**Background**

Steel fabricators weld round bosses and sockets to large plates, often dozens to a plate. The plates are too big to turn, and a weld made by hand varies from boss to boss. They need a portable circle welder: a machine that stands on the plate and carries an ordinary MIG gun round each boss under power. The maker is a small specialist that sells through welding-supply dealers, who want wearing parts they can get from stock.

**Goals**

- Weld the usual boss (30 mm diameter, 15 mm high, 11 mm bore) and joint circles up to 90 mm at the same height and bore.
- From one standing, reach bosses 300 to 420 mm from the stand's centre, over 150° in front.
- Turn a full circle with 20° of overlap at 3 to 8 mm/s, and return at 10 rpm. The gun's cable asks for 12 N m, with peaks of 17 N m.
- Keep the wire within 1 mm of the joint all round.
- Move to the next boss without tools. Once set, hold 20 N m about the stand's upright axis and 200 N toward or away from it. Fine settings move by finger against 30 N.

**Constraints**

- Work: mild steel plate from 10 mm thick, with no drilling and often no edge to clamp.
- Gun: 250 A, air-cooled, neck 15 mm, cable 21 mm; 2 kg with its hanging cable.
- At most 25 kg with the gun, for one person to lift, and 850 mm above the plate.
- No damage from a 150 N push by hand, down at up to 410 mm from the stand's centre, or sideways at the gun's carrier.
- Heat and spatter. No welding current through bearings or the mains earth.
- 230 V, 100 W. A stop ends motion and arc; releasing it restarts nothing.
- 100 a year, at a middle price. The trade is general machining and sheet metal. No moulds or casting patterns can be paid for, and two fitters assemble by hand.

**Design reasoning**

Heights are above the plate. "Reach" is the distance from column to spindle.

## What the brief asks of the structure

1. **Speed.** 8 mm/s on a 30 mm circle is 5.1 rpm, and 3 mm/s on a 90 mm circle is 0.6 rpm. The return needs 10 rpm.
2. **Worst load.** I estimate the head at 7 kg with the gun. At the arm's full reach of 474 mm, with 150 N pressed on its front block 414 mm out, the column sees 150 × 0.414 + 69 × 0.474 = 95 N m.

## Reaching many bosses from one standing

3. **A column with a swinging, sliding arm.** A gantry over the same half circle would span 840 mm and need two feet on each side. A two-link arm needs a second stiff pivot at its elbow, where stock rods and bushes do here. Swing and reach each have one lever.
4. **Two rods, 16 mm, 84 mm apart.** A single 30 mm shaft is stiffer, but weighs 2.8 kg against 1.6 kg and turns about itself unless keyed. The 510 mm rods give a reach of 246 to 474 mm. Under the downward push they see about 80 N m at the carrier's edge: 80 000 / 804 = 100 N/mm², low for hardened shafting.
5. **Height.** The gun's cable guard tops out at 417 mm, or 452 mm with the height slide up. The arm's axis is therefore at 540 mm, which leaves 60 mm under the motor. The control case sits on the carrier, over the column, where it adds no overhang.

## Standing on a plate that can't be drilled

6. **Two switchable magnets, 100 kgf each, on legs 75° apart.** Ballast would break the mass limit. The front edge of the feet lies 113 mm ahead of the column and the magnets' centres 60 mm behind that edge, so they resist 2 × 981 × 0.060 = 118 N m. The worst load tips with 150 × 0.301 + 69 × 0.361 = 70 N m. The column ends 2 mm clear of the plate, so both magnets lie flat.
7. **Welded S235 tube.** The 40 × 40 × 2 column sees 95 000 / 3470 = 27 N/mm²; S235 yields at 235.

## Swinging and locking

8. **A steel pivot with a 6007 below and a 6205 above, 45.5 mm apart.** Each carries 95 / 0.0455 = 2.1 kN from tilting, well under its static rating of 7.8 kN or more. A pin in an arc groove ends the swing at 90° each way.
9. **A wedge lock.** A plain shoe on a 60 mm drum, pressed with 3 kN at a friction of 0.15, holds 13.5 N m. A V groove with 12° flanks raises that to 0.15 × 3000 / (sin 12° + 0.15 cos 12°) × 0.0265 = 33.6 N m.
10. **The reach lock pinches one rod** between a brass pad and a floating steel block: 2 × 0.15 × 3000 = 900 N. The rods' bushes take none of it.

## Turning the gun

11. **A bought NMRV030 worm box, 50:1, with a NEMA 23 stepper.** A planetary box of that ratio could be driven back by the cable; the worm locks itself. The motor gives 1.2 × 50 × 0.4 = 24 N m at low speed, and the driver's current is set for the box's 17 N m. At 10 rpm a 24 V supply would leave about 14 N m, so the driver gets 48 V.
12. **Spindle.** The box's bore fixes its 14 mm journal; below that it is 20 mm. A 150 N side push at the torch bar, 267 mm under the shoulder, gives 40 100 / 268 = 150 N/mm² at the shoulder and about 180 N/mm² at the key seat above it. Both are sharp notches, so I choose 42CrMo4, to be bought quenched and tempered; it then yields at 750 N/mm² or more.
13. **No rotary feed.** The cable wraps round the spindle for 195° each way, then unwinds. A half-turn vane and an inductive switch tell the controller which side of zero it is on, up to 180°. Beyond that the signal swaps, and the stored count decides. No hard stop guards the cable. That stays open: a trailing stop that allows 390° must be added.

## Finding the boss and the joint

14. **A sprung 60° point sits in the bore,** so the boss itself centres the spindle. The point is stainless steel in a bronze liner, since plastic wouldn't last there. Its sleeve lifts 25 mm to clear the next boss; the gun is wound up on its slide as well.
15. **Two crossed slides with 40 mm of travel.** M10 screws move them 1.5 mm a turn and hold by themselves. The wire meets the plate on circles of 26 to 106 mm. Bronze gibs press the carriage against its guide rods to take out play.

## Keeping welding current where it belongs

16. The point touches the work, so the whole arm is at its potential. A phenolic disc and insulating bushes part the carrier from the swivel and its bearings. Phenolic posts and washers part the earthed case from the carrier.
17. The stop button drops a self-holding relay that feeds both motor driver, at 48 V, and trigger relay, at 24 V, each through its own contact. Nothing restarts until reset is pressed.

## Making 100 a year

- **Stand:** tube sawn and mitred, top plate laser-cut, all welded in a jig and painted.
- **Arm blocks, carrier, mount and link plates, slides:** 6061 milled from bar, with straight pockets and drilled or tapped holes.
- **Pivot, drum, spindle and tip:** turned. Keyways and flats follow in a second setting.
- **Insulators:** turned from phenolic laminate.
- **Case:** laser-cut and folded sheet between two printed PA12 frames, which need no mould.
- **Bought, for dealers' stock:** worm box, motor, bearings, bronze bushes in LM16UU size, levers, magnets and electrical units. Missed for point, tip liner, lock shoe and pad, gibs and lead nuts, which are made to drawing: the maker must stock them as spares.

## Assembly and service

1. Weld and paint the stand; add foot plates, magnets, warning labels and pivot.
2. Fit lower bearing and drum, then the swivel body with its upper bearing; lock the nut and add the shoe.
3. Bolt on the carrier over its insulator.
4. Join worm box, mount plate, front block, motor and rods. Pass the rods through the bushes while their retaining compound cures, so that the rods line them up.
5. Clamp the rear block before the compound sets; fit spindle, slides, tip and gun.
6. Wire the case and screw it down from below; add mast and cable saddle.

The motor, home-switch and trigger leads run along the torch cable to sockets with four, three and two pins, which can't be mixed up. Four screws free the hood, which stays on its button and earth wires.

## Check against the brief

- **Circles 30 to 90 mm:** met, 26 to 106 mm.
- **Reach and sector:** met at the gun's 30° lean; the arm reaches 246 to 474 mm over 180°. When it stands over a foot, the gun passes the foot's outer corner, 61 mm high. On a 90 mm circle the gun reaches 45 + 61 × tan 30° + 11 / cos 30° = 93 mm from the spindle at that height. A square corner, 209 mm from the column, would need 302 mm there, and 272 mm for the 30 mm boss. Shorter legs would cure this but tip sooner. I keep the legs long, because the machine must also stand with its magnets off. Instead, the foot plates' outer corners are cut back by 10 mm, to 204 mm from the column: 204 + 93 = 297 mm, which leaves about 3 mm of room at 300 mm. Both outer corners are cut, so that one plate fits either foot. That is little, and a gun tilted flatter reaches further, so a dry turn comes before each weld.
- **Turn:** met, 390°.
- **Speed and torque:** 12 N m at 10 rpm is to be tested, with 14 N m or more expected. The 17 N m peak is met at low speed and missed at 10 rpm. There it takes 17 / (50 × 0.4) = 0.85 N m from the motor at 500 rpm, where 24 V would leave about 14 / (50 × 0.4) = 0.7 N m. So a 48 V supply feeds the driver, through a contact of its own on the stop relay, while a converter on the relay board keeps controller and relays at 24 V. With the current set for the box's 17 N m there is no reserve at this speed, so the peak counts as missed until torque and mains power have been measured; if torque falls short, a larger worm box must allow more current. The torch bar's single M6 clamp holds about 2 × 0.15 × 8000 × 0.010 = 24 N m, to be tested.
- **Wire within 1 mm:** to be tested. I estimate the arm's sag at 1 mm at a reach of 326 mm and 3 mm at full reach, so tip and height are set last.
- **Locks:** met by calculation, 33 N m and 900 N.
- **Fine settings:** 30 N needs about 3 N at the knob's rim, with screw and thrust shim; gib friction is to be tested.
- **No tools between bosses:** met. Tilting the gun does need a key.
- **Mass:** budget 20 kg. The pieces may add up to 23 kg with the gun; to be weighed.
- **Height:** met, about 765 mm at the cable's crest.
- **150 N pushes:** down, met in strength. A side push with the point lifted slips the swing lock, from about 70 N at full reach. Against the swing's end stop it can't slip: the twist puts 150 × 0.299 / 0.084 = 530 N on each rod, and 530 × (1 + 178 / 95) = 1.5 kN on a bush. A ball bush, rated for about 1.2 kN, would miss this, so the bushes are plain bronze: 1500 / (16 × 37) = 2.5 N/mm² is little for bronze, and the bushes meet the push by calculation. So do the rods: 530 × 178 / 402 = 235 N/mm², where even their soft core yields at about 340. But the arm slides harder, and a push at the torch bar can jam it, since friction takes 2 × 0.15 × 299 / 95 = 0.94 of that push. The arm must be moved by its front block, which is to be tried by hand, also with grit on the rods, since these bushes have no wipers. The stop pin takes 150 × 0.474 / 0.037 = 1.9 kN, about 320 N/mm² in bending. An unhardened ISO 2338 pin isn't shown to bear that; a hardened ISO 8734 pin must replace it. The magnets' pull on rusty 10 mm plate is to be tested.
- **Welding current:** insulated by design; to be tested.
- **Stop:** laid out as asked, through a single channel; the risk assessment must confirm that this is enough. The board's relays aren't in the model yet.
- **Supply:** to be measured against the 100 W, with 48 V on the driver. At 24 V, driver and controller would take 2.2 A × 24 V = 53 W.
- **Gun:** met; the clamp's liners are bored for a 15 mm neck, and the 21 mm cable lies in a saddle 24 mm wide.
- **Heat and spatter:** to be tested; tubes guard the lead screws.
- **No moulds or patterns:** met.
- **Price:** not costed; parts and the two fitters' hours must be added up before release.

One more weak spot: with the magnets off and the point lifted, the machine tips forward from a reach of about 300 mm with the full 2 kg. Before either magnet is switched off, the arm must be drawn in to its stop at 246 mm and locked, and it stays there until both are on. A label on each foot plate, over the magnet, gives this warning; that the machine then stands at every swing is to be tried. If a label proves too little, the stand needs a forward prop.

design.py (build123d, millimetres) builds the pieces and their assembly, and ends with product, the parts list, where each made piece names the folder of its shop programs. Its other words: bodies: what moves as one, the first standing still; joins: how the copies of a body hold; joints: a tree, each at 0 in the pose drawn; after: joints that move first; holds_by: the pair that keeps a setting, or hand, or load; stops: copies that meet at the end of a range; couples: gears, screws, belts and cables; springs: their two ends; cables: drawn only; order: each copy with the way it comes from, and how far; show: about six seconds of the product at work; comes_out: pulls right out; in_place: wound, tied or threaded where it sits; carries: the load of its use; yearly: how many are made in a year; spec: the ratings, loads, sizes and flows of such a product; turn: leaves its place by turning; drives: what moves each axis; tools: tool points with their payload; unit: two parts of one bought reducer or screw. Part 1 of 4:

FILE: design.py
"""Portable circle welder: a stepper and worm box carry a MIG gun round a centring spindle, on a swinging twin-rod arm with magnetic feet."""

import functools
import math
from dataclasses import dataclass

from build123d import *


# ---------------------------------------------------------------- standard sizes
PITCH = {2.5: 0.45, 3: 0.5, 4: 0.7, 5: 0.8, 6: 1.0, 8: 1.25, 10: 1.5}
TAP_DRILL = {2.5: 2.05, 3: 2.5, 4: 3.3, 5: 4.2, 6: 5.0, 8: 6.8, 10: 8.5}
CLEARANCE = {2.5: 2.9, 3: 3.4, 4: 4.5, 5: 5.5, 6: 6.6, 8: 9.0}
COUNTERBORE = {4: 8.0, 5: 10.0, 6: 11.0}
CAP_HEAD = {3: (5.5, 2.5), 4: (7, 3), 5: (8.5, 4), 6: (10, 5), 8: (13, 6)}  # ISO 4762: head, key
CLINCH = {4: (5.4, 7.9), 5: (6.4, 8.7)}  # self-clinching nut: hole, body
SHIM_T = 0.5  # DIN 988, chosen from 0.3 to 0.7 for 0.05 to 0.1 of end float
SUNK_HEAD = 2.24  # ISO 10642: head over thread
LEAD_IN = 0.5
PRESS = 0.04  # interference of pressed bushes and nuts
SEAT_FIT = 0.01  # k6 under a bearing's inner ring
RING_FIT = 0.02  # N7 round a bearing's outer ring
RUN = 0.05  # running clearance
DOWEL_SLIP = 0.03  # oversize reamer, for the piece that slides onto two dowels
SLIT = 2

# ---------------------------------------------------------------- work
WORK_T, WORK_TURN = 10, 30
WORK_X, WORK_Y = (-429, 61), (-140, 236)
OFFCUT = [(289, -106), (289, -232), (155, -232), (155, -336), (-80, -336), (-80, -141), (62, -141), (62, -106)]
BOSS_D, BOSS_H, BOSS_BORE = 30, 15, 11
BOSSES = [(0, 326), (2.5, 437), (15, 402), (28, 392), (41.5, 392), (44, 296)]  # swing and reach of each

# ---------------------------------------------------------------- stand
STAND_TURN = 208.5  # the middle of the V
TUBE, TUBE_WALL, TUBE_R = 40, 3, 4
COLUMN_L, COLUMN_WALL = 422, 2
COLUMN_GAP = 2  # under the column, so that the magnets lie flat
TOP_W, TOP_T = 95, 6
LEG_SPREAD, LEG_END, LEG_SIDE, LEG_HEEL = 37.5, 183, 21, -4
FOOT_L, FOOT_W, FOOT_T, FOOT_CUT = 115, 100, 6, 10
LABEL, LABEL_T = (60, 30, 2), 0.5  # length, width, corner
FOOT_ROW, LEG_HOLE, MAGNET_HOLE = 40, 10, 15
STRIP, STRIP_WINDOW, STRIP_T = (92, 30, 3), (64, 18, 5), 6  # length, width, corner
FOOT_AT = LEG_END - FOOT_L / 2
FOOT_SIDE = (FOOT_W - TUBE) / 2  # from the leg's axis to the foot plate's
MAGNET_L, MAGNET_W, MAGNET_H, MAGNET_FACE = 113, 50, 55, 2
MAGNET_SIDE, MAGNET_AXIS, MAGNET_ROTOR, MAGNET_PEG = 55, 30, 28, 9
LEG_Z = WORK_T + MAGNET_H - TUBE / 2
TOP_Z = WORK_T + COLUMN_GAP + COLUMN_L + TOP_T

# ---------------------------------------------------------------- swivel, heights from the top plate
SWING = 90  # each way from the middle of the V
SWIVEL_D, SWIVEL_H, SWIVEL_GAP = 95, 90, 1
FLANGE_D, FLANGE_T, PIVOT_PCD, PIVOT_PILOT = 86, 12, 64, 20
LOWER_D, LOWER_BORE, LOWER_W, LOWER_LAND, LOWER_BEARING = 35, 62, 14, 42, 15  # bearing 6007, whose seat lets the drum through
PIVOT_D, SWIVEL_BORE, SWIVEL_BEARING_W, UPPER_LAND, UPPER_BEARING = 25, 52, 15, 32, 60  # bearing 6205
DRUM_D, DRUM_RIM, DRUM_HUB, DRUM_KEY_L = 60, 21, 3, 20
WEDGE, WEDGE_W, WEDGE_DEEP = 12, 9, 8  # the drum's V groove: angle of a flank, width, depth
DRUM_Z = LOWER_BEARING + LOWER_W
DRUM_L = UPPER_BEARING - DRUM_Z
PIVOT_NUT = UPPER_BEARING + SWIVEL_BEARING_W
PIVOT_THREAD, PIVOT_PITCH, PIVOT_TOP = 20, 1.5, 88
CLIP_GROOVE, CLIP_W, CLIP_T = 55, 2.15, 2  # DIN 472
SWIVEL_NECK, SWIVEL_SPIGOT, SPIGOT_H = 46, 60, 3
INSULATOR_T, INSULATOR_BORE = 2, 40
SWIVEL_TOP = SWIVEL_H - INSULATOR_T
SKIRT_D, SKIRT_H = FLANGE_D + 2, FLANGE_T + 1
STOP_R, STOP_AT, STOP_D, STOP_L, STOP_GROOVE, STOP_DEEP = 37, 45, 6, 18, 7, 6
SWING_OFF = STAND_TURN - 180
STOP_MIDDLE = STAND_TURN + STOP_AT - SWING_OFF
STOP_HALF = SWING - math.degrees((STOP_GROOVE - STOP_D) / 2 / STOP_R)
LOCK_AT, LOCK_Z, LOCK_HANDLE = 77, DRUM_Z + DRUM_HUB + DRUM_RIM / 2, -49
SHOE_D, SHOE_L, SHOE_NOSE = 16, 18, DRUM_D / 2 - WEDGE_DEEP + 1
LOCK_BOSS, LOCK_FLAT, LOCK_BOLT = (40, 22, 10), 42.5, 14  # length, width, thickness
PAD_D, PAD_L, LEVER_STUD = 8.3, 11, 25
CARRIER_BOLTS = [(sx * 35, sy * 17) for sx in (-1, 1) for sy in (-1, 1)]
ISOLATOR_D, ISOLATOR_FLANGE, ISOLATOR_T = 8, 14, 2

# ---------------------------------------------------------------- carrier and arm
CARRIER_L, CARRIER_W, CARRIER_H = 132, 150, 40
CARRIER_POCKET, CARRIER_FLOOR = (120, 50, 9), 9  # length, width, corner
CARRIER_Z = TOP_Z + SWIVEL_H
ARM_Z = CARRIER_Z + CARRIER_H / 2
ROD_D, ROD_L, ROD_Y = 16, 510, 42
BUSH_D, BUSH_L, ROD_WAY = 28, 37, 18  # plain bronze bush in LM16UU size
CLAMP_W, CLAMP_Y, CLAMP_H, CLAMP_R, CLAMP_BORE, CLAMP_FLOAT = 24, (-30, 12), 22, 6, 16.5, 0.5  # the lock block, about its bore
BLOCK_T, BLOCK_W, BLOCK_H, BLOCK_SCREW = 20, 145, 32, 60
REACH_STOP_AT, REACH_STOP_L, REACH_STOP_STUD = (-25.5, -9.5), 110, 8
MOUNT_T, MOUNT_Y, MOUNT_H, MOUNT_BOLT = 10, (-55, 45), 60, 20
MOUNT_LEDGE, DOWEL_D, DOWEL_L, DOWELS = 2, 5, 20, [(-29, 9.5), (29, 9.5)]
MAST_T, MAST_W, MAST_L, MAST_BOLT = 10, 25, 151, 8
SADDLE_T, SADDLE_W, SADDLE_H, SADDLE_BOLT = 22, 35, 65, 6
HOSE_D, HOSE_SEAT, SADDLE_GAP = 21, 48, 24  # the saddle's top
REACH = BOSSES[0][1]

# ---------------------------------------------------------------- worm box NMRV030, bought complete, about its output axis
BOX_X, BOX_NEAR, BOX_FAR, BOX_H, BOX_FLANGE = 40, -55, 40, 28, 5
CENTRES = 30
FOOT_SLOT, SLOT_X, SLOT_Z, MOUNT_SLOTS = 6.5, 27, 22, (-44, 27)  # foot slots on 54 x 44
BOX_DECK = SLOT_Z - 5.2  # keeps the M6 nuts in the foot slots from turning
BOSS_RING, BOSS_TOP, LUG_PCD, LUG_D, LUG_TOP = 55, 30, 65, 11, BOX_H
CHAMBER_D, WHEEL_ROOM, HUB_BEARING, HUB_BEARING_W, HUB_WEB, SEAL_W = 56, 9, 47, 12, 42, 7  # bearing 6005
COVER_FACE, COVER_T, COVER_D, COVER_EAR = 23, 5, 62, 5.5
COVER_BOLTS = [(sx * 22, sy * 26) for sx in (-1, 1) for sy in (-1, 1)]
INPUT_BORE, INPUT_D, INPUT_W, INPUT_X = 35, 17, 10, -26  # bearing 6003
TAIL_BORE, TAIL_D, TAIL_W, TAIL_X, CAP_T = 32, 12, 10, 25, 4  # bearing 6201
RATIO, WHEEL_D, WHEEL_W, WHEEL_BORE = 50, 48, 14, 29
WORM_D, WORM_ROOM, WORM_COLLAR, WORM_END, WORM_SOCKET, WORM_SOCKET_L = 15, 22, 20, -48, 11, 20
COUPLING_L, MOTOR_KEY_L = 16, 12
MOTOR_KEY, MOTOR_KEY_SINK, WORM_KEY, WORM_KEY_ROOM = 3, 1.8, 4, 1.8  # DIN 6885, in the motor's shaft and in the worm's bore
HUB_D, HUB_L, HUB_BORE = 25, 63, 14
KEY, KEY_SINK, KEY_ROOM, SPINDLE_KEY_L = 5, 3, 2.3, 40  # DIN 6885
ADAPTER_T, ADAPTER_BOLT, ADAPTER_BORE, INPUT_SEAL, INPUT_SEAL_W = 12, 15, 20, 26, 6
ADAPTER_NOSE = BOX_X + INPUT_X - INPUT_W
MOTOR_W, MOTOR_HOLES, MOTOR_PILOT, MOTOR_SHAFT, MOTOR_SHAFT_L = 56.4, 47.14, 38.1, 8, 20  # NEMA 23
MOTOR_FLANGE, MOTOR_FRONT, MOTOR_STACK, MOTOR_REAR = 5, 11, 32, 13
MOTOR_L = MOTOR_FRONT + MOTOR_STACK + MOTOR_REAR
HOME_Z, HOME_D, HOME_L, HOME_GAP, TONGUE_W = -39, 8, 40, 1, 20  # the home switch under the box
VANE_D, VANE_HUB, VANE_T, VANE_FLAT = 40, 30, 6, 1
FRONT_X = -REACH + BOX_X + MOUNT_T  # the rods' front end
REAR_X = FRONT_X + ROD_L

# ---------------------------------------------------------------- spindle and tip, heights from the floor
ORBIT = 195  # each way
SPINDLE_TURN = -25  # key, flats and wing screw
SPINDLE_D, SPINDLE_END, SPINDLE_PILOT = 20, 124, 3
SPINDLE_SHOULDER = ARM_Z - HUB_L / 2 - SPINDLE_END
SPINDLE_L = SPINDLE_SHOULDER + HUB_L + SPINDLE_PILOT
COLLAR_D, COLLAR_H = 30, 15
SLEEVE_D, SLEEVE_Z, SLEEVE_TOP, SHANK_D, SHANK_Z, SLEEVE_LIFT = 30, 93, 142, 16, 52, 25
WING_Z, FLAT_DEEP, FLAT_L = 133, 1.5, 33
LINER_D, LINER_L, LINER_FLANGE, STEM_D, STEM_L, SPRING_DEEP = 11, 31, 1, 8, 26, 44
POINT_GAP, POINT_DROP, KEEPER_Z, KEEPER_D, STEM_GROOVE, POINT_NOSE = 0.5, 3.5, 59, 3, 5.2, 3
POINT_Z = SHANK_Z - LINER_FLANGE - POINT_GAP
BALL_D, SPRING_D, SPRING_WIRE, SPRING_FREE, SPRING_COILS = 7, 7.2, 0.7, 22, 8
BALL_Z = POINT_Z + STEM_L + BALL_D / 2
SPRING_Z = BALL_Z + math.sqrt(BALL_D**2 - (SPRING_D - 2 * SPRING_WIRE) ** 2) / 2
SPRING_TOP = SHANK_Z + SPRING_DEEP

# ---------------------------------------------------------------- torch carrier, about the spindle: x along the bar, y toward the gun
TORCH_TURN, TORCH_Z = 33, 251
BAR_X, BAR_W, BAR_H, BAR_SCREW, BAR_BOLT = (-90, 35), 32, 22, 21, 9
SPACER_D, SPACER_L = 12, 5
LINK_T, LINK_Y, LINK_H, LINK_DROP = 8, (-17, 81), 30, 4
SLIDE_L, SLIDE_W, SLIDE_T, SLIDE_FLOOR, SLIDE_WALL, END_T = 102, 58, 26, 8, 7, 6
SLIDE_AXIS, SLIDE_BOLTS, SLIDE_GAP, SLIDE_Y, SLIDE_RISE = 17.5, (-44, -10), 5, 80, 9
END_SCREWS = [(sy * 25, z) for sy in (-1, 1) for z in (4.5, 21.5)]
GUIDE_D, GUIDE_Y, GUIDE_IN, GUIDE_BUSH, GUIDE_BUSH_L = 8, 14, 3, 10, 12
SCREW_D, JOURNAL_D, KNOB_STUB = 10, 8, 16
KNOB_D, KNOB_HUB, KNOB_HUB_H, KNOB_H, KNOB_SET = 40, 16, 14, 25, 5
NUT_D, NUT_L, GUARD_BORE, GUARD_IN, GUARD_OUT = 14, 15, 10.5, 10, 26
LUG_L, LUG_W, LUG_H, WEB_W, WEB_T = 35, 41, 18, 46, 4
LUG_Y, LUG_Z = -9, 11  # the level and the upright lug, from the middle of the web
GIB_L, GIB_H, GIB_T, GIB_SET = SLIDE_L - 0.5, 16, 1.2, RUN / 2  # set against the lug until the bushes have no play left
GIB_SCREWS, GIB_SCREW_L, DOG_D, DOG_L, SPARE_X = (-36, -12, 12, 36), 5, 2, 1, 16
GUN_Y = 88
SLIDE_X = BAR_X[0] - SPACER_L
CROSS_X = SLIDE_X + SLIDE_T + SLIDE_GAP / 2
CROSS_AXIS = SLIDE_T + SLIDE_GAP / 2 - SLIDE_AXIS
BRACKET_X = CROSS_X + SLIDE_GAP / 2 + SLIDE_T
SLIDE_ROOM = (SLIDE_L - LUG_L) / 2 - SHIM_T
RADIUS_RANGE, HEIGHT_RANGE = [[GUARD_OUT - SLIDE_ROOM - off, SLIDE_ROOM - off] for off in (GUN_Y + LUG_Y - SLIDE_Y, SLIDE_RISE - LUG_Z)]
BRACKET_W, BRACKET_T, BRACKET_TOP, TILT_Z, TILT_R, TILT_ARC, TILT_AT = 54, 5, 141, 121, 19, 60, 50
TILT_RANGE = [-28, 8]  # until the gun meets tip sleeve and spindle, with both slides run out

# ---------------------------------------------------------------- gun, in its own plane: x out from the spindle, z up
NOZZLE_AT, NOZZLE_LEAN, HANDLE_LEAN, NECK_RUN, NECK_BEND = (26, 22), 30, 15, 136, 50
NOZZLE_D, NOZZLE_L, INSULATOR_L, NECK_D = 22, 68, 32, 15
NECK_CORNER = (NOZZLE_AT[0] + NECK_RUN * math.sin(math.radians(NOZZLE_LEAN)), NOZZLE_AT[1] + NECK_RUN * math.cos(math.radians(NOZZLE_LEAN)))
HANDLE_AT, GRIP_AT, GRIP_L, GRIP_D = 50, 35, 20, 21
HANDLE_ROWS = [(0, -13, 13, 12), (24, -19, 20, 15.5), (58, -25, 20, 16), (98, -20, 16, 15), (132, -21, 18, 16), (152, -23, 21, 18.5), (170, -21, 21, 19)]  # height, inward, outward, half thickness
HANDLE_L = HANDLE_ROWS[-1][0]
FINGER_R, FINGERS = 13, [(-30.5, 82), (-29, 105), (-30, 126)]
HANDLE_SEAM, HANDLE_RIBS, HANDLE_SCREW = 0.8, range(62, 135, 6), (-8, 129)
BOOT_D, BOOT_L, BOOT_RIB, BOOT_LEAN = 27, 80, 5, 13
HOLDER_H = -(BRACKET_X + BRACKET_T)
HOLDER_BASE, HOLDER_W, HOLDER_BOLT, HOLDER_ARM, GUN_CAP_H, GRIP_GAP = 12, 44, 16, 9, 20, 0.5


def polar(r, angle):
    return r * math.cos(math.radians(angle)), r * math.sin(math.radians(angle))


def swung(spot, angle):
    c, s = polar(1, angle)
    return spot[0] * c - spot[1] * s, spot[0] * s + spot[1] * c


NECK_X, NECK_Y = swung((NECK_CORNER[0] - GUN_Y, NECK_CORNER[1] - TILT_Z), -HANDLE_LEAN)  # the neck's corner, seen from the holder's pivot
GRIP_Y = NECK_Y + GRIP_AT
HOLDER_LOCK = polar(TILT_R, TILT_AT - 90 - HANDLE_LEAN)

# ---------------------------------------------------------------- control case, about the middle of its underside
POST_D, POST_L, POST_HOLE, POST_WEB, POST_WELL, POST_WASHER_D, POST_WASHER_T = 14, 12, 8, 6, 13, 12, 3
POSTS = [(sx * 50, sy * 65.5) for sx in (-1, 1) for sy in (-1, 1)]
CASE_Z = CARRIER_Z + CARRIER_H + POST_L
CASE_L, CASE_W, CASE_H = 170, 220, 135
FRAME_T, FRAME_LIP, FRAME_RIM, FRAME_TAIL, FRAME_STEP, FRAME_RECESS, FRAME_BEAD = 9, 5, 10, 10, 2, 4.5, 1
HOOD_T, HOOD_R, FLOOR_T, PANEL_T, SHEET_GAP = 1, 1.5, 2, 1.5, 0.5
SHEET_L = CASE_L - 2 * FRAME_T - 2 * SHEET_GAP
HOOD_SCREW_X, HOOD_SCREW_Z, FLOOR_SCREW_Y, TAPPING_PILOT = 71, 31, 80, 2.3
PANEL_SCREWS = [(sy * 99, sz * 56.5) for sy in (-1, 1) for sz in (-1, 1)]
PANEL_X = CASE_L / 2 - FRAME_RECESS
VENTS, VENT_PITCH, VENT_W, VENT_H, VENT_Z = 15, 7.5, 3, 26, 69
CONTROL_W, CONTROL_H, CONTROL_T, CONTROL_BACK = 172, 119, 10, (152, 104, 45)
CONTROL_SCREWS = [(sy * 81.5, sz * 40) for sy in (-1, 1) for sz in (-1, 1)]
DISPLAY, DISPLAY_Z = (104, 37), 22
F_KEYS = [(-61 + 23 * i, -13 - 21 * j) for i in range(4) for j in range(2)]
NUMBER_KEYS = [(29 + 13.3 * i, -8 - 12.7 * j) for i in range(4) for j in range(3)]
SIDE_KEYS = [(side * 62, 7 + 11.5 * j) for side in (-1, 1) for j in range(3)]
SUPPLY, SUPPLY_AT, SUPPLY_SCREW = (30, 129, 97), (-18, -6), 37
DRIVER, DRIVER_AT, DRIVER_SCREW, DRIVER_FOOT = (34, 102, 76), (21, 37), 56, 3
BOARD, BOARD_T, BOARD_AT, BOARD_Z = (58, 72), 1.6, (35, -66), 12
CONVERTER, CONVERTER_AT = (25.4, 25.4, 10.2), (0, -20)  # on the relay board
BOARD_HOLES = [(sx * 24.5, sy * 31.5) for sx in (-1, 1) for sy in (-1, 1)]
TERMINALS = {"supply": (-23, 15), "control": (-23, -9), "driver": (0, 30), "trigger": (23, 15), "buttons": (23, -9)}
FLOOR_STUDS = {(56, 30): 0, (46, 8): 0, (-14, 98): 90, (-24, 78): 90}  # place, and the lug's angle
HOOD_EARTH = (-30, 86)
REAR_STUD, FRONT_STUD = (8, -44), (-93, -10)
STUD_D, LUG_T, TOOTHED_T = 4, 0.8, 0.5
INLET_AT, INLET_CUT, INLET_SCREW = (72, -22), (28, 48), 20  # IEC C14 module
STOP_BUTTON_AT, STOP_HOLE, RESET_AT, RESET_HOLE = (8, 84), 22.5, (50, 84), 12.2  # on top of the hood
SOCKETS_AT, SOCKET_HOLE = [(36, 33), (70, 33), (32, 0)], 16.2  # GX16 for motor, trigger and home switch
MOTOR_PINS, TRIGGER_PINS, SENSOR_PINS, PIN_D, PIN_R = 4, 2, 3, 1.5, 3.5  # no plug goes into another's socket

# ---------------------------------------------------------------- holes
WAYS = {"+X": (1, 0, 0), "-X": (-1, 0, 0), "+Y": (0, 1, 0), "-Y": (0, -1, 0), "+Z": (0, 0, 1), "-Z": (0, 0, -1)}


@dataclass(frozen=True)
class Holes:
    """Like holes in one face: drilled, tapped, reamed, bored, counterbored or countersunk. d is the screw's size where there is one."""

    kind: str
    way: object
    spots: list
    d: float
    depth: float
    through: bool = False
    sink: float = 0

    @property
    def out(self):
        return Vector(WAYS.get(self.way, self.way))

    @property
    def pilot_depth(self):
        return self.depth + 2 * PITCH[self.d]

    def places(self, lift=0):
        return [Plane(Vector(spot) + self.out * lift, z_dir=self.out).location for spot in self.spots]

    def threads(self):
        return [{"male": False, "d": self.d, "pitch": PITCH[self.d], "from": list(spot), "to": list(Vector(spot) - self.out * self.depth)} for spot in self.spots]

    def outline(self):
        r, z = self.d / 2, -self.depth
        if self.kind == "tapped" and not self.through:
            core = TAP_DRILL[self.d] / 2
            return [(0, 0), (r, 0), (r, z), (core, z), (core, -self.pilot_depth), (0, -self.pilot_depth - 0.6 * core)]
        if self.kind in ("reamed", "bored"):
            return [(0, 0), (r + LEAD_IN, 0), (r, -LEAD_IN), (r, z), (0, z)]
        if self.kind == "counterbored":
            wide, r = COUNTERBORE[self.d] / 2, CLEARANCE[self.d] / 2
            return [(0, 0), (wide, 0), (wide, -self.sink), (r, -self.sink), (r, z), (0, z)]
        if self.kind == "countersunk":
            wide, r = SUNK_HEAD * r, CLEARANCE[self.d] / 2
            return [(0, 0), (wide, 0), (r, r - wide), (r, z), (0, z)]
        return [(0, 0), (r, 0), (r, z), (0, z if self.through else z - 0.6 * r)]


def half_section(points, plane=Plane.XZ):
    with BuildSketch(plane) as sketch:
        with BuildLine():
            Polyline(*points, close=True)
        make_face()
    return sketch.sketch


def turn(points, mode=Mode.ADD):
    """Revolves (radius, z) points about Z."""
    revolve(half_section(points), Axis.Z, mode=mode)


def drill(*groups):
    for holes in groups:
        tool = Solid.revolve(half_section(holes.outline()).face(), 360, Axis.Z)
        add([place * tool for place in holes.places()], mode=Mode.SUBTRACT)


def block(x, y, z, mode=Mode.ADD):
    """A box between pairs of coordinates."""
    with Locations((sum(x) / 2, sum(y) / 2, sum(z) / 2)):
        Box(abs(x[1] - x[0]), abs(y[1] - y[0]), abs(z[1] - z[0]), mode=mode)


def both(size):
    return -size / 2, size / 2


def rod_outline(d, z0, z1, edge=LEAD_IN):
    return [(d / 2 - edge, z0), (d / 2, z0 + edge), (d / 2, z1 - edge), (d / 2 - edge, z1)]


def bore_outline(d, z0, z1, edge=LEAD_IN):
    return rod_outline(d, z0, z1, -edge)[:1] + [(d / 2, z0 + edge), (d / 2, z1 - edge)] + rod_outline(d, z0, z1, -edge)[-1:]


def solid_of(outside, inside=None):
    """The half section between an outside and an inside line, both listed upward."""
    return outside + (inside or [(0, outside[0][1]), (0, outside[-1][1])])[::-1]


def ring(bore, d, z0, z1):
    return [(bore / 2, z0), (d / 2, z0), (d / 2, z1), (bore / 2, z1)]


def hexagon(across, z, corners=6):
    with BuildSketch(Plane.XY.offset(z)) as sketch:
        RegularPolygon(across / 2, corners, major_radius=False)
    return sketch.sketch


def keyseat(width, length, plane):
    with BuildSketch(plane) as sketch:
        SlotOverall(length, width)
    return sketch.sketch


# ================================================================ stand
def tube_section(plane, wall):
    with BuildSketch(plane) as sketch:
        RectangleRounded(TUBE, TUBE, TUBE_R)
        RectangleRounded(TUBE - 2 * wall, TUBE - 2 * wall, TUBE_R - wall, mode=Mode.SUBTRACT)
    return sketch.sketch


def make_column():
    with BuildPart() as part:
        extrude(tube_section(Plane.XY, COLUMN_WALL), COLUMN_L)
    return part.part


def on_leg(x, y, side):
    """A point of the stand's plan, in the coordinates of the leg on that side."""
    along, across = swung((x, y), -LEG_SPREAD)
    return along, side * (across - LEG_SIDE)


STRIP_HOLES = Holes("tapped", "+Z", [(sx * FOOT_ROW, sy * LEG_HOLE, STRIP_T) for sx in (-1, 1) for sy in (-1, 1)], 5, STRIP_T, True)
LEG_HOLES = Holes("drilled", "+Z", [(FOOT_AT + x, y, TUBE / 2) for x, y, z in STRIP_HOLES.spots], CLEARANCE[5], TUBE_WALL, True)
LEG_EARTH = Holes("tapped", "-Y", [(FOOT_AT + 8, -TUBE / 2, -11)], 5, TUBE_WALL, True)  # for a bonding strap to the work; its screw carries no load


def leg(side):
    with BuildPart() as part:
        extrude(tube_section(Plane.YZ.offset(-TUBE), TUBE_WALL), LEG_END + TUBE)
        with BuildSketch():  # mitre against the column, and the heel cut back
            Polygon(*[on_leg(x, y, side) for x, y in [(LEG_HEEL, TUBE / 2), (2 * LEG_END, TUBE / 2), (LEG_HEEL, 3 * LEG_END)]][::side], align=None)
        extrude(amount=TUBE, both=True, mode=Mode.INTERSECT)
        drill(LEG_HOLES)
        if side > 0:
            drill(LEG_EARTH)
    return part.part


def make_right_leg():
    return leg(1)


def make_left_leg():
    return leg(-1)


def make_nut_strip():  # lies in a leg, whose wall is too thin for the foot plate's screws
    with BuildPart() as part:
        with BuildSketch():
            RectangleRounded(*STRIP)
            RectangleRounded(*STRIP_WINDOW, mode=Mode.SUBTRACT)
        extrude(amount=STRIP_T)
        drill(STRIP_HOLES)
    return part.part


PIVOT_BOLTS = [polar(PIVOT_PCD / 2, a) for a in range(0, 360, 90)]
TOP_PILOT = PIVOT_PILOT + 0.3


def make_top_plate():
    with BuildPart() as part:
        with BuildSketch():
            RectangleRounded(TOP_W, TOP_W, 1.5)
            Circle(TOP_PILOT / 2, mode=Mode.SUBTRACT)
            with Locations(*PIVOT_BOLTS):
                Circle(CLEARANCE[8] / 2, mode=Mode.SUBTRACT)
        extrude(amount=TOP_T)
    return part.part


FOOT_LANES = [-FOOT_SIDE - LEG_HOLE, -FOOT_SIDE + LEG_HOLE, MAGNET_SIDE - FOOT_SIDE - MAGNET_HOLE, MAGNET_SIDE - FOOT_SIDE + MAGNET_HOLE]
FOOT_HOLES = Holes("countersunk", "+Z", [(sx * FOOT_ROW, y, FOOT_T) for y in FOOT_LANES for sx in (-1, 1)], 5, FOOT_T, True)


def make_foot_plate():  # its outer corners are cut back to let the gun pass; both, so that it fits either foot
    with BuildPart() as part:
        with BuildSketch():
            RectangleRounded(FOOT_L, FOOT_W, 1)
            with Locations((-FOOT_L / 2, FOOT_W / 2), (FOOT_L / 2, FOOT_W / 2)):
                Rectangle(FOOT_CUT * math.sqrt(2), FOOT_CUT * math.sqrt(2), rotation=45, mode=Mode.SUBTRACT)
        extrude(amount=FOOT_T)
        drill(FOOT_HOLES)
    return part.part


def make_warning_label():  # says that the arm must be drawn in to its stop and locked before a magnet is switched off
    with BuildPart() as part:
        with BuildSketch():
            RectangleRounded(*LABEL)
        extrude(amount=LABEL_T)
    return part.part


MAGNET_HOLES = Holes("tapped", "+Z", [(MAGNET_FACE / 2 + sx * FOOT_ROW, sy * MAGNET_HOLE, MAGNET_H) for sx in (-1, 1) for sy in (-1, 1)], 5, 8)


def make_magnet_body():
    with BuildPart() as part:
        with BuildSketch(Plane.YZ):
            with Locations((0, MAGNET_H / 2)):
                RectangleRounded(MAGNET_W, MAGNET_H, 1.5)
            Rectangle(12, 12, rotation=45, mode=Mode.SUBTRACT)  # V groove between the poles
        extrude(amount=MAGNET_L / 2, both=True)
        drill(MAGNET_HOLES, Holes("drilled", "+X", [(MAGNET_L / 2, 0, MAGNET_AXIS)], MAGNET_ROTOR, MAGNET_L - 5, True))
    return part.part


def make_magnet_face():
    with BuildPart() as part:
        with BuildSketch():
            RectangleRounded(MAGNET_W - 3, MAGNET_W - 5, 2)
            Circle(6, mode=Mode.SUBTRACT)
            with BuildLine() as track:
                CenterArc((0, 0), MAGNET_PEG, 0, 90)
            SlotArc(track.line.edge(), 3.05, mode=Mode.SUBTRACT)  # ends the quarter turn
        extrude(amount=MAGNET_FACE)
    return part.part


def make_magnet_rotor():
    with BuildPart() as part:
        turn([(0, 5.2 - MAGNET_L), (MAGNET_ROTOR / 2 - 0.1, 5.2 - MAGNET_L), (MAGNET_ROTOR / 2 - 0.1, -0.1), (5.9, -0.1), (5.9, MAGNET_FACE), (14, MAGNET_FACE), (13, 6), (0, 6)])
        with BuildSketch(Plane.XY.offset(6)):
            SlotOverall(32, 8, rotation=135)
        extrude(amount=10, taper=5)
        with Locations((MAGNET_PEG, 0, MAGNET_FACE / 2 + 0.5)):
            Cylinder(1.5, MAGNET_FACE)
    return part.part


# ================================================================ swivel
PIVOT_OUTSIDE = [(PIVOT_PILOT / 2 - LEAD_IN, -SPIGOT_H), (PIVOT_PILOT / 2, LEAD_IN - SPIGOT_H), (PIVOT_PILOT / 2, 0), *rod_outline(FLANGE_D, 0, FLANGE_T),
                 (LOWER_LAND / 2, FLANGE_T), (LOWER_LAND / 2, LOWER_BEARING), ((LOWER_D + SEAT_FIT) / 2, LOWER_BEARING), *rod_outline(LOWER_D + SEAT_FIT, LOWER_BEARING, DRUM_Z - 0.5)[2:],
                 ((PIVOT_D + SEAT_FIT) / 2, DRUM_Z - 0.5), *rod_outline(PIVOT_D + SEAT_FIT, DRUM_Z, PIVOT_NUT - 1)[2:],
                 (PIVOT_THREAD / 2, PIVOT_NUT - 1), *rod_outline(PIVOT_THREAD, PIVOT_NUT, PIVOT_TOP, 1)[2:]]
PIVOT_RELIEF = ring(PIVOT_THREAD - 2.4, PIVOT_THREAD + 1, PIVOT_NUT - 1, PIVOT_NUT + 2.15)
PIVOT_HOLES = Holes("tapped", "-Z", [(*spot, 0) for spot in PIVOT_BOLTS], 8, FLANGE_T, True)
STOP_HOLE_IN_PIVOT = Holes("reamed", "+Z", [(*polar(STOP_R, STOP_AT), FLANGE_T)], STOP_D, FLANGE_T, True)
DRUM_KEY_SEAT = Plane((PIVOT_D / 2 - KEY_SINK, 0, LOCK_Z), x_dir=(0, 0, 1), z_dir=(1, 0, 0))


def make_pivot():
    with BuildPart() as part:
        turn(solid_of(PIVOT_OUTSIDE))
        turn(PIVOT_RELIEF, Mode.SUBTRACT)
        drill(PIVOT_HOLES, STOP_HOLE_IN_PIVOT)
        extrude(keyseat(KEY, DRUM_KEY_L, DRUM_KEY_SEAT), KEY, mode=Mode.SUBTRACT)
    return part.part


def wedge_half(r):
    """Half the width of the drum's groove, and of the shoe, at that radius."""
    return WEDGE_W / 2 - (DRUM_D / 2 - r) * math.tan(math.radians(WEDGE))


DRUM_OUTSIDE = [(LOWER_LAND / 2, 0), (LOWER_LAND / 2, DRUM_HUB), *rod_outline(DRUM_D, DRUM_HUB, DRUM_HUB + DRUM_RIM), (UPPER_LAND / 2, DRUM_HUB + DRUM_RIM), (UPPER_LAND / 2, DRUM_L)]
DRUM_INSIDE = bore_outline(PIVOT_D + SEAT_FIT + RUN, 0, DRUM_L)
DRUM_GROOVE = [(r, LOCK_Z - DRUM_Z + side * wedge_half(r)) for side in (-1, 1) for r in (DRUM_D / 2 - WEDGE_DEEP, DRUM_D / 2 + 1)[::side]]


def make_brake_drum():  # keyed to the pivot, and clamped between its bearings
    with BuildPart() as part:
        turn(solid_of(DRUM_OUTSIDE, DRUM_INSIDE))
        turn(DRUM_GROOVE, Mode.SUBTRACT)
        block((0, PIVOT_D / 2 + KEY_ROOM), both(KEY), (0, DRUM_L), Mode.SUBTRACT)
    return part.part


SWIVEL_SEAT, CLIP_LAND, DRUM_ROOM, DRUM_TOP = SWIVEL_BORE - RING_FIT, SWIVEL_BORE + 0.2, DRUM_D + 1, DRUM_Z + DRUM_HUB + DRUM_RIM + 1
SWIVEL_OUTSIDE = rod_outline(SWIVEL_D, SWIVEL_GAP, SWIVEL_TOP)
SWIVEL_INSIDE = [*bore_outline(SKIRT_D, SWIVEL_GAP, SKIRT_H)[:2], (SKIRT_D / 2, SKIRT_H),
                 *bore_outline(LOWER_BORE + SEAT_FIT, SKIRT_H, DRUM_Z, 1)[:2], ((LOWER_BORE + SEAT_FIT) / 2, DRUM_Z + 1),  # H7: the lower bearing slides in, and floats
                 (DRUM_ROOM / 2, DRUM_Z + 1), (DRUM_ROOM / 2, DRUM_TOP), *bore_outline(CLIP_LAND, DRUM_TOP, UPPER_BEARING)[:2], (CLIP_LAND / 2, UPPER_BEARING),
                 (SWIVEL_SEAT / 2, UPPER_BEARING + LEAD_IN), (SWIVEL_SEAT / 2, PIVOT_NUT), (SWIVEL_NECK / 2, PIVOT_NUT), (SWIVEL_NECK / 2, SWIVEL_TOP)]
SWIVEL_HOLES = Holes("tapped", "+Z", [(*spot, SWIVEL_TOP) for spot in CARRIER_BOLTS], 6, 12)
LOCK_WAY, LOCK_SEAT = (*polar(1, LOCK_AT), 0), LOCK_BOSS[1] + 0.2
SWIVEL_SHOE = Holes("reamed", LOCK_WAY, [(*polar(LOCK_FLAT, LOCK_AT), LOCK_Z)], SHOE_D, LOCK_FLAT - DRUM_D / 2 + 1, True)
SWIVEL_LOCK = Holes("tapped", LOCK_WAY, [(*swung((LOCK_FLAT, side * LOCK_BOLT), LOCK_AT), LOCK_Z) for side in (-1, 1)], 5, 11.3)


def make_swivel_body():
    with BuildPart() as part:
        turn(solid_of(SWIVEL_OUTSIDE, SWIVEL_INSIDE))
        turn(ring(SWIVEL_NECK, CLIP_GROOVE, UPPER_BEARING - CLIP_W, UPPER_BEARING), Mode.SUBTRACT)
        with BuildSketch(Plane.XY.offset(SKIRT_H)):
            with BuildLine() as track:
                CenterArc((0, 0), STOP_R, STOP_MIDDLE - STOP_HALF, 2 * STOP_HALF)
            SlotArc(track.line.edge(), STOP_GROOVE)
        extrude(amount=STOP_DEEP, mode=Mode.SUBTRACT)
        with BuildSketch(Plane(SWIVEL_SHOE.spots[0], x_dir=(0, 0, 1), z_dir=LOCK_WAY)):
            Rectangle(LOCK_SEAT, SWIVEL_D)
        extrude(amount=SWIVEL_D / 2 - LOCK_FLAT + 1, mode=Mode.SUBTRACT)  # seat of the lock boss
        drill(SWIVEL_HOLES, SWIVEL_SHOE, SWIVEL_LOCK)
    return part.part


SHOE_OUTSIDE = rod_outline(SHOE_D - 0.03, 0, SHOE_L)


def make_lock_shoe():  # wedges in the drum's groove: 3 kN from the lever hold 33 N m or more, at a friction of 0.15
    with BuildPart() as part:
        turn(solid_of(SHOE_OUTSIDE))
        with BuildSketch(Plane.YZ):
            with Locations((0, SHOE_L)):
                Trapezoid(2 * wedge_half(SHOE_NOSE + SHOE_L), SHOE_L, 90 - WEDGE, rotation=180, align=(Align.CENTER, Align.MIN))
        extrude(amount=SHOE_D, both=True, mode=Mode.INTERSECT)
    return part.part


LOCK_THREAD = Holes("tapped", "+Z", [(0, 0, LOCK_BOSS[2])], 10, LOCK_BOSS[2], True)
LOCK_SCREWS = Holes("drilled", "+Z", [(side * LOCK_BOLT, 0, LOCK_BOSS[2]) for side in (-1, 1)], CLEARANCE[5], LOCK_BOSS[2], True)


def make_lock_boss():  # shuts the shoe in, and gives the swing lever a steel thread
    with BuildPart() as part:
        block(both(LOCK_BOSS[0]), both(LOCK_BOSS[1]), (0, LOCK_BOSS[2]))
        drill(LOCK_THREAD, LOCK_SCREWS)
    return part.part


INSULATOR_OUTSIDE = [*rod_outline(SWIVEL_NECK - RUN, -INSULATOR_T, 0)[:2], ((SWIVEL_NECK - RUN) / 2, 0), *rod_outline(SWIVEL_D, 0, INSULATOR_T, 0.3),
                     ((SWIVEL_SPIGOT - RUN) / 2, INSULATOR_T), *rod_outline(SWIVEL_SPIGOT - RUN, INSULATOR_T, INSULATOR_T + SPIGOT_H)[2:]]
INSULATOR_INSIDE = [(INSULATOR_BORE / 2, -INSULATOR_T), (INSULATOR_BORE / 2, INSULATOR_T + SPIGOT_H)]
INSULATOR_HOLES = Holes("drilled", "+Z", [(*spot, INSULATOR_T) for spot in CARRIER_BOLTS], CLEARANCE[6], INSULATOR_T, True)


def make_swivel_insulator():  # centres the carrier, and keeps welding current from passing from the point through the bearings to the stand
    with BuildPart() as part:
        turn(solid_of(INSULATOR_OUTSIDE, INSULATOR_INSIDE))
        drill(INSULATOR_HOLES)
    return part.part


def make_insulating_bush():
    with BuildPart() as part:
        turn(ring(6.2, ISOLATOR_FLANGE, 0, ISOLATOR_T))
        turn(ring(6.2, ISOLATOR_D - 0.2, 1 - CARRIER_FLOOR, 0))
    return part.part


PAD_OUTSIDE = rod_outline(PAD_D, 0, PAD_L)


def make_lock_pad():
    with BuildPart() as part:
        turn(solid_of(PAD_OUTSIDE))
    return part.part


def make_lever():
    """Adjustable clamping lever M10: z = 0 is the stud's tip, and the handle points along +x."""
    with BuildPart() as part:
        turn([(0, 0), (4, 0), (5, 1), (5, LEVER_STUD), (7.5, LEVER_STUD), (7.5, LEVER_STUD + 7), (9.5, LEVER_STUD + 7), (11.5, LEVER_STUD + 26), (9, LEVER_STUD + 32), (0, LEVER_STUD + 33)])
        arm = Plane((0, 0, LEVER_STUD + 22), x_dir=(0, 1, 0), z_dir=(math.cos(math.radians(18)), 0, math.sin(math.radians(18))))
        for along, wide, thick in [(0, 15, 13), (63, 11, 7)]:
            with BuildSketch(arm.offset(along)):
                RectangleRounded(wide, thick, 3)
        loft()
        extrude(hexagon(4, LEVER_STUD + 30), 4, mode=Mode.SUBTRACT)
    return part.part


# ================================================================ carrier and arm
CARRIER_SEATS = [Holes("bored", way, [(sx * CARRIER_L / 2, sy * ROD_Y, CARRIER_H / 2) for sy in (-1, 1)], BUSH_D + RUN, BUSH_L) for way, sx in (("-X", -1), ("+X", 1))]
CARRIER_RODS = Holes("drilled", "-X", CARRIER_SEATS[0].spots, ROD_WAY, CARRIER_L, True)
CARRIER_SCREWS = Holes("drilled", "+Z", [(*spot, CARRIER_FLOOR) for spot in CARRIER_BOLTS], ISOLATOR_D, CARRIER_FLOOR, True)
CARRIER_POSTS = Holes("drilled", "+Z", [(*spot, CARRIER_H) for spot in POSTS], POST_HOLE, POST_WEB, True)
CARRIER_WELLS = Holes("drilled", "-Z", [(*spot, 0) for spot in POSTS], POST_WELL, CARRIER_H - POST_WEB, True)
CARRIER_PILOT = Holes("bored", "-Z", [(0, 0, 0)], SWIVEL_SPIGOT, SPIGOT_H + 1)
CARRIER_LOCK = Holes("drilled", "-Y", [(0, -CARRIER_W / 2, CARRIER_H / 2)], 11, CARRIER_W / 2 - ROD_Y + CLAMP_Y[0], True)
CARRIER_SPARE = Holes("tapped", "-Y", [(-36, -CARRIER_W / 2, 5)], 5, 9)
CLAMP_POCKET, CLAMP_FLOOR = (CLAMP_W + 2 * RUN, CLAMP_Y[1] - CLAMP_Y[0] + 2 * CLAMP_FLOAT, CLAMP_R - 0.5), (CARRIER_H - CLAMP_H) / 2
CLAMP_MIDDLE = (0, sum(CLAMP_Y) / 2 - ROD_Y)
CARRIER_RELIEF, RELIEF_AT, RELIEF_FLOOR = (48, 40, 9), (0, 49), 6  # lightens the far side


def make_carrier():
    with BuildPart() as part:
        block(both(CARRIER_L), both(CARRIER_W), (0, CARRIER_H))
        for pocket, middle, floor in [(CARRIER_POCKET, (0, 0), CARRIER_FLOOR), (CLAMP_POCKET, CLAMP_MIDDLE, CLAMP_FLOOR), (CARRIER_RELIEF, RELIEF_AT, RELIEF_FLOOR)]:
            with BuildSketch(Plane.XY.offset(CARRIER_H)):
                with Locations(middle):
                    RectangleRounded(*pocket)
            extrude(amount=floor - CARRIER_H, mode=Mode.SUBTRACT)
        drill(*CARRIER_SEATS, CARRIER_RODS, CARRIER_SCREWS, CARRIER_POSTS, CARRIER_WELLS, CARRIER_PILOT, CARRIER_LOCK, CARRIER_SPARE)
    return part.part


def make_rod_bush():
    """z = 0 is its outer end."""
    with BuildPart() as part:
        turn(solid_of(rod_outline(BUSH_D, -BUSH_L, 0), bore_outline(ROD_D + RUN, -BUSH_L, 0)))
    return part.part


CLAMP_ROD = Holes("reamed", "+X", [(CLAMP_W / 2, 0, 0)], CLAMP_BORE, CLAMP_W, True)
CLAMP_THREAD = Holes("tapped", "-Y", [(0, CLAMP_Y[0], 0)], 10, 17, True)
CLAMP_PAD = Holes("drilled", "-Y", CLAMP_THREAD.spots, TAP_DRILL[10], -CLAMP_Y[0], True)


def make_lock_block():  # floats in the carrier and pinches the rod against the pad, so that the lock puts no load on the rods' bushes
    with BuildPart() as part:
        with BuildSketch():
            with Locations((0, sum(CLAMP_Y) / 2)):
                RectangleRounded(CLAMP_W, CLAMP_Y[1] - CLAMP_Y[0], CLAMP_R)
        extrude(amount=CLAMP_H / 2, both=True)
        drill(CLAMP_ROD, CLAMP_PAD, CLAMP_THREAD)
    return part.part


ROD_OUTSIDE = rod_outline(ROD_D, 0, ROD_L, 1)


def make_rod():
    with BuildPart() as part:
        turn(solid_of(ROD_OUTSIDE))
    return part.part


BLOCK_RODS = Holes("reamed", "+X", [(BLOCK_T / 2, sy * ROD_Y, 0) for sy in (-1, 1)], ROD_D, BLOCK_T, True)
BLOCK_HEADS = Holes("counterbored", "+Z", [(0, sy * BLOCK_SCREW, BLOCK_H / 2) for sy in (-1, 1)], 6, BLOCK_H / 2, True, 6.5)
BLOCK_THREADS = Holes("tapped", "+Z", [(x, y, 0) for x, y, z in BLOCK_HEADS.spots], 6, BLOCK_H / 2, True)
FRONT_BLOCK_SCREWS = Holes("counterbored", "+X", [(BLOCK_T / 2, sy * MOUNT_BOLT, 0) for sy in (-1, 1)], 6, BLOCK_T, True, 9)
FRONT_BLOCK_DOWELS = Holes("reamed", "+X", [(BLOCK_T / 2, *spot) for spot in DOWELS], DOWEL_D + DOWEL_SLIP, BLOCK_T, True)
FRONT_BLOCK_STOP = Holes("tapped", "+X", [(BLOCK_T / 2, *REACH_STOP_AT)], 5, REACH_STOP_STUD + 2)
REAR_BLOCK_SCREWS = Holes("tapped", "+X", [(BLOCK_T / 2, 0, sz * MAST_BOLT) for sz in (-1, 1)], 6, 12.5)


def end_block(*holes):
    with BuildPart() as part:
        Box(BLOCK_T, BLOCK_W, BLOCK_H)
        drill(BLOCK_RODS, BLOCK_HEADS, BLOCK_THREADS, *holes)
        for sy in (-1, 1):
            block(both(BLOCK_T), (sy * ROD_Y, sy * BLOCK_W / 2), both(SLIT), Mode.SUBTRACT)
    return part.part


def make_front_block():
    return end_block(FRONT_BLOCK_SCREWS, FRONT_BLOCK_DOWELS, FRONT_BLOCK_STOP)


def make_rear_block():
    return end_block(REAR_BLOCK_SCREWS)


def make_reach_stop():  # meets the carrier while the orbiting slides still pass the column by a finger's width
    with BuildPart() as part:
        extrude(hexagon(8, 0), REACH_STOP_L)
        turn([*shank(5, REACH_STOP_STUD), (0, 0)])
    return part.part


MOUNT_THREADS = Holes("tapped", "+X", [(MOUNT_T, sy * MOUNT_BOLT, 0) for sy in (-1, 1)], 6, MOUNT_T, True)
MOUNT_SCREWS = Holes("countersunk", "+X", [(MOUNT_T, y, sz * SLOT_Z) for y in MOUNT_SLOTS for sz in (-1, 1)], 6, MOUNT_T, True)
MOUNT_DOWELS = Holes("reamed", "+X", [(MOUNT_T, *spot) for spot in DOWELS], DOWEL_D, MOUNT_T, True)
MOUNT_SWITCH = Holes("drilled", "+X", [(MOUNT_T, 0, HOME_Z)], HOME_D + 0.2, MOUNT_T + MOUNT_LEDGE, True)


def make_mount_plate():
    with BuildPart() as part:
        with BuildSketch(Plane.YZ.offset(-MOUNT_LEDGE)) as plate:
            with Locations((sum(MOUNT_Y) / 2, 0)):
                Rectangle(MOUNT_Y[1] - MOUNT_Y[0], MOUNT_H)
            SlotCenterPoint((0, HOME_Z / 2), (0, HOME_Z), TONGUE_W)  # carries the home switch
            fillet([v for v in plate.vertices() if abs(v.X) < TONGUE_W and abs(v.Y + MOUNT_H / 2) < 0.01], 6.5)
        extrude(amount=MOUNT_LEDGE + MOUNT_T)
        block((-MOUNT_LEDGE, 0), MOUNT_Y, (-BOX_H, MOUNT_H / 2), Mode.SUBTRACT)  # leaves a ledge that squares the worm box
        drill(MOUNT_THREADS, MOUNT_SCREWS, MOUNT_DOWELS, MOUNT_SWITCH)
    return part.part


def make_home_switch():
    """z = 0 is its sensing face"""
    with BuildPart() as part:
        turn(solid_of([*rod_outline(HOME_D, 0, HOME_L - 4, 0.4), (2.5, HOME_L - 4), (2.5, HOME_L)]))
    return part.part


MAST_SCREWS = Holes("drilled", "+X", [(MAST_T, 0, BLOCK_H / 2 + sz * MAST_BOLT) for sz in (-1, 1)], CLEARANCE[6], MAST_T, True)
MAST_THREADS = Holes("tapped", "+Z", [(MAST_T / 2, sy * SADDLE_BOLT, MAST_L) for sy in (-1, 1)], 4, 11.5)


def make_mast():
    with BuildPart() as part:
        block((0, MAST_T), both(MAST_W), (0, MAST_L))
        drill(MAST_SCREWS, MAST_THREADS)
    return part.part


SADDLE_SCREWS = Holes("counterbored", "+Z", [(MAST_T / 2, sy * SADDLE_BOLT, HOSE_SEAT) for sy in (-1, 1)], 4, HOSE_SEAT, True, HOSE_SEAT - 20)

def make_saddle():
    with BuildPart() as part:
        block((0, SADDLE_T), both(SADDLE_W), (0, SADDLE_H))
        with BuildSketch(Plane.YZ):
            with Locations((0, SADDLE_H)):
                SlotCenterToCenter(2 * (SADDLE_H - HOSE_SEAT), SADDLE_GAP, rotation=90)
        extrude(amount=SADDLE_T, mode=Mode.SUBTRACT)
        drill(SADDLE_SCREWS)
    return part.part


# ================================================================ worm box, a bought unit, and its motor
LUGS = [polar(LUG_PCD / 2, a) for a in range(0, 360, 90)]
ADAPTER_BOLTS = [(sy * ADAPTER_BOLT, sz * ADAPTER_BOLT) for sy in (-1, 1) for sz in (-1, 1)]
HOUSING_LUGS = Holes("tapped", "+Z", [(*spot, LUG_TOP) for spot in LUGS], 6, 9)
HOUSING_COVER = Holes("tapped", "-Z", [(*spot, -COVER_FACE) for spot in COVER_BOLTS], 4, 8.2)
HOUSING_ADAPTER = Holes("tapped", "-X", [(-BOX_X, y - CENTRES, z) for y, z in ADAPTER_BOLTS], 5, 11)
HOUSING_PLUG = Holes("tapped", "-Y", [(0, BOX_NEAR + 1, 0)], 8, -BOX_NEAR - CENTRES - 9, True)
HOUSING_CHAMBER = Holes("bored", "-Z", [(0, 0, -COVER_FACE)], CHAMBER_D, COVER_FACE + WHEEL_ROOM)
HOUSING_BEARING = Holes("bored", "-Z", [(0, 0, WHEEL_ROOM)], HUB_BEARING, HUB_BEARING_W)
HOUSING_SEAL = Holes("bored", "+Z", [(0, 0, BOSS_TOP)], HUB_BEARING, SEAL_W)
HOUSING_INPUT = Holes("bored", "-X", [(-BOX_X, -CENTRES, 0)], INPUT_BORE, BOX_X + INPUT_X)
HOUSING_TAIL = Holes("bored", "+X", [(BOX_X, -CENTRES, 0)], TAIL_BORE, BOX_X - TAIL_X)
SIDE_POCKET, RIB_PITCH, RIB_T, END_POCKET, BLEND = 7, 8, 2.5, 4, 0.8


def cover_outline(plane):
    with BuildSketch(plane) as sketch:
        Circle(COVER_D / 2)
        for x, y in COVER_BOLTS:
            SlotCenterPoint((x / 2, y / 2), (x, y), 2 * COVER_EAR)
        fillet([v for v in sketch.vertices() if abs(math.hypot(v.X, v.Y) - COVER_D / 2) < 0.01 and abs(v.Y) > 1], 3.2)
    return sketch.sketch


def recess(sketch, inward):
    """Sinks pockets whose floors blend into their walls."""
    for face in sketch.faces():
        pocket = Solid.extrude(face, inward)
        add(pocket.fillet(BLEND, pocket.faces().sort_by(Axis((0, 0, 0), inward))[-1].edges()), mode=Mode.SUBTRACT)


def make_worm_housing():
    with BuildPart() as part:
        block(both(2 * BOX_X), (BOX_NEAR, BOX_FAR), both(2 * BOX_DECK))
        with BuildSketch():  # foot flanges on three sides, and the motor's pad
            with Locations((0, (BOX_NEAR + BOX_FAR) / 2)):
                Rectangle(2 * BOX_X, BOX_FAR - BOX_NEAR)
                RectangleRounded(2 * (BOX_X - BOX_FLANGE), BOX_FAR - BOX_NEAR - 2 * BOX_FLANGE, 1, mode=Mode.SUBTRACT)
        extrude(amount=BOX_H, both=True)
        for sz in (-1, 1):
            block((-BOX_X, BOX_FLANGE - BOX_X), (-4, BOX_FAR - 14), (sz * (BOX_DECK + 3), sz * BOX_H), Mode.SUBTRACT)
        block((-BOX_X, 15 - BOX_X), (BOX_NEAR, 20 - CENTRES), both(42))
        with Locations(Plane.YZ * Pos(-CENTRES, 0)):
            Cylinder(18.5, 2 * BOX_X)  # barrel round the worm
        with BuildSketch(Plane.XY.offset(BOX_DECK)):
            Circle(BOSS_RING / 2)
        extrude(amount=BOSS_TOP - BOX_DECK)
        with BuildSketch(Plane.XY.offset(BOX_DECK)):
            for x, y in LUGS:
                SlotCenterPoint((x * 0.8, y * 0.8), (x, y), LUG_D)
        extrude(amount=LUG_TOP - BOX_DECK)
        for y, x in [(-44.5, (-BOX_X, -14)), (-44.5, (-9, 22)), (-36, (-BOX_X, -20)), (-36, (10, 28)), (-20, (18, BOX_X)), (16, (20, BOX_X))]:
            block(x, (y - RIB_T / 2, y + RIB_T / 2), (BOX_DECK - 2, BOX_H - 3))  # cooling ribs
        extrude(cover_outline(Plane.XY.offset(-COVER_FACE)), COVER_FACE - BOX_DECK)
        for y, inward in [(BOX_NEAR, 1), (BOX_FAR, -1)]:
            face = Plane((0, y, 0), x_dir=(1, 0, 0), z_dir=(0, inward, 0))
            with BuildSketch(face, mode=Mode.PRIVATE) as between_ribs:
                with GridLocations(0, RIB_PITCH, 1, 4):
                    Rectangle(2 * SLOT_X - 3, RIB_PITCH - RIB_T)
                if inward > 0:
                    Circle(8, mode=Mode.SUBTRACT)  # boss for the oil plug
                fillet(between_ribs.vertices(), 1)
            recess(between_ribs.sketch, (0, inward * SIDE_POCKET, 0))
            with BuildSketch(face, mode=Mode.PRIVATE) as corners:
                with GridLocations(2 * SLOT_X + 11, 2 * RIB_PITCH, 2, 2):
                    RectangleRounded(8, 2 * RIB_PITCH - RIB_T, 1)
            recess(corners.sketch, (0, inward * END_POCKET, 0))
            block(both(2 * SLOT_X - 12), (y, y + inward), both(2 * BOX_H), Mode.SUBTRACT)  # relief between the feet
            with BuildSketch(face):
                with GridLocations(2 * SLOT_X, 2 * BOX_H, 2, 2):
                    SlotCenterToCenter(2 * (BOX_H - SLOT_Z), FOOT_SLOT, rotation=90)
            extrude(amount=BOX_FLANGE, mode=Mode.SUBTRACT)
        with BuildSketch(Plane.YZ.offset(BOX_X)):
            with Locations(*[(y, sz * BOX_H) for y in MOUNT_SLOTS for sz in (-1, 1)]):
                SlotCenterToCenter(2 * (BOX_H - SLOT_Z), FOOT_SLOT, rotation=90)
        extrude(amount=-BOX_FLANGE, mode=Mode.SUBTRACT)
        Cylinder(HUB_WEB / 2, 2 * BOSS_TOP, mode=Mode.SUBTRACT)
        with Locations(Plane.YZ * Pos(-CENTRES, 0)):
            Cylinder(WORM_ROOM / 2, 2 * BOX_X, mode=Mode.SUBTRACT)
        drill(HOUSING_CHAMBER, HOUSING_BEARING, HOUSING_SEAL, HOUSING_INPUT, HOUSING_TAIL)
        drill(HOUSING_LUGS, HOUSING_COVER, HOUSING_ADAPTER, HOUSING_PLUG)
    return part.part


COVER_BACK, COVER_SEAT = COVER_FACE + COVER_T, WHEEL_ROOM + HUB_BEARING_W
COVER_SPIGOT = [((CHAMBER_D - RUN) / 2, -COVER_FACE), *rod_outline(CHAMBER_D - RUN, -COVER_FACE, -WHEEL_ROOM - 2, 1)[2:]]
COVER_BOSS = [*rod_outline(BOSS_RING, -BOSS_TOP, -COVER_BACK)[:2], (BOSS_RING / 2, -COVER_BACK)]
COVER_INSIDE = [*bore_outline(HUB_BEARING, -BOSS_TOP, 0)[:2], (HUB_BEARING / 2, SEAL_W - BOSS_TOP), (HUB_WEB / 2, SEAL_W - BOSS_TOP), (HUB_WEB / 2, -COVER_SEAT),
                (HUB_BEARING / 2, -COVER_SEAT), *bore_outline(HUB_BEARING, -BOSS_TOP, -WHEEL_ROOM - 2)[2:]]
COVER_SCREWS = Holes("countersunk", "-Z", [(*spot, -COVER_BACK) for spot in COVER_BOLTS], 4, COVER_T, True)


def make_gearbox_cover():
    with BuildPart() as part:
        extrude(cover_outline(Plane.XY.offset(-COVER_BACK)), COVER_T)
        turn(solid_of(COVER_BOSS + COVER_SPIGOT))
        turn(solid_of(COVER_INSIDE), Mode.SUBTRACT)
        drill(COVER_SCREWS)
    return part.part


MOTOR_BOLTS = [(sx * MOTOR_HOLES / 2, sy * MOTOR_HOLES / 2) for sx in (-1, 1) for sy in (-1, 1)]
ADAPTER_PILOT = Holes("bored", "+Z", [(0, 0, ADAPTER_T)], MOTOR_PILOT + 0.1, 2)
ADAPTER_SEAL = Holes("bored", "-Z", [(0, 0, -ADAPTER_NOSE)], INPUT_SEAL, INPUT_SEAL_W)
ADAPTER_WAY = Holes("drilled", "+Z", [(0, 0, ADAPTER_T)], ADAPTER_BORE, ADAPTER_T, True)
ADAPTER_SCREWS = Holes("counterbored", "+Z", [(*spot, ADAPTER_T) for spot in ADAPTER_BOLTS], 5, ADAPTER_T, True, 7.5)
ADAPTER_THREADS = Holes("tapped", "+Z", [(*spot, ADAPTER_T) for spot in MOTOR_BOLTS], 4, ADAPTER_T, True)


def make_motor_adapter():
    with BuildPart() as part:
        with BuildSketch():
            RectangleRounded(MOTOR_W, MOTOR_W, 2)
        extrude(amount=ADAPTER_T)
        turn(solid_of([*rod_outline(INPUT_BORE - RUN, -ADAPTER_NOSE, 0)[:2], ((INPUT_BORE - RUN) / 2, 0)]))  # locates it and the input bearing
        drill(ADAPTER_PILOT, ADAPTER_SEAL, ADAPTER_WAY, ADAPTER_SCREWS, ADAPTER_THREADS)
    return part.part
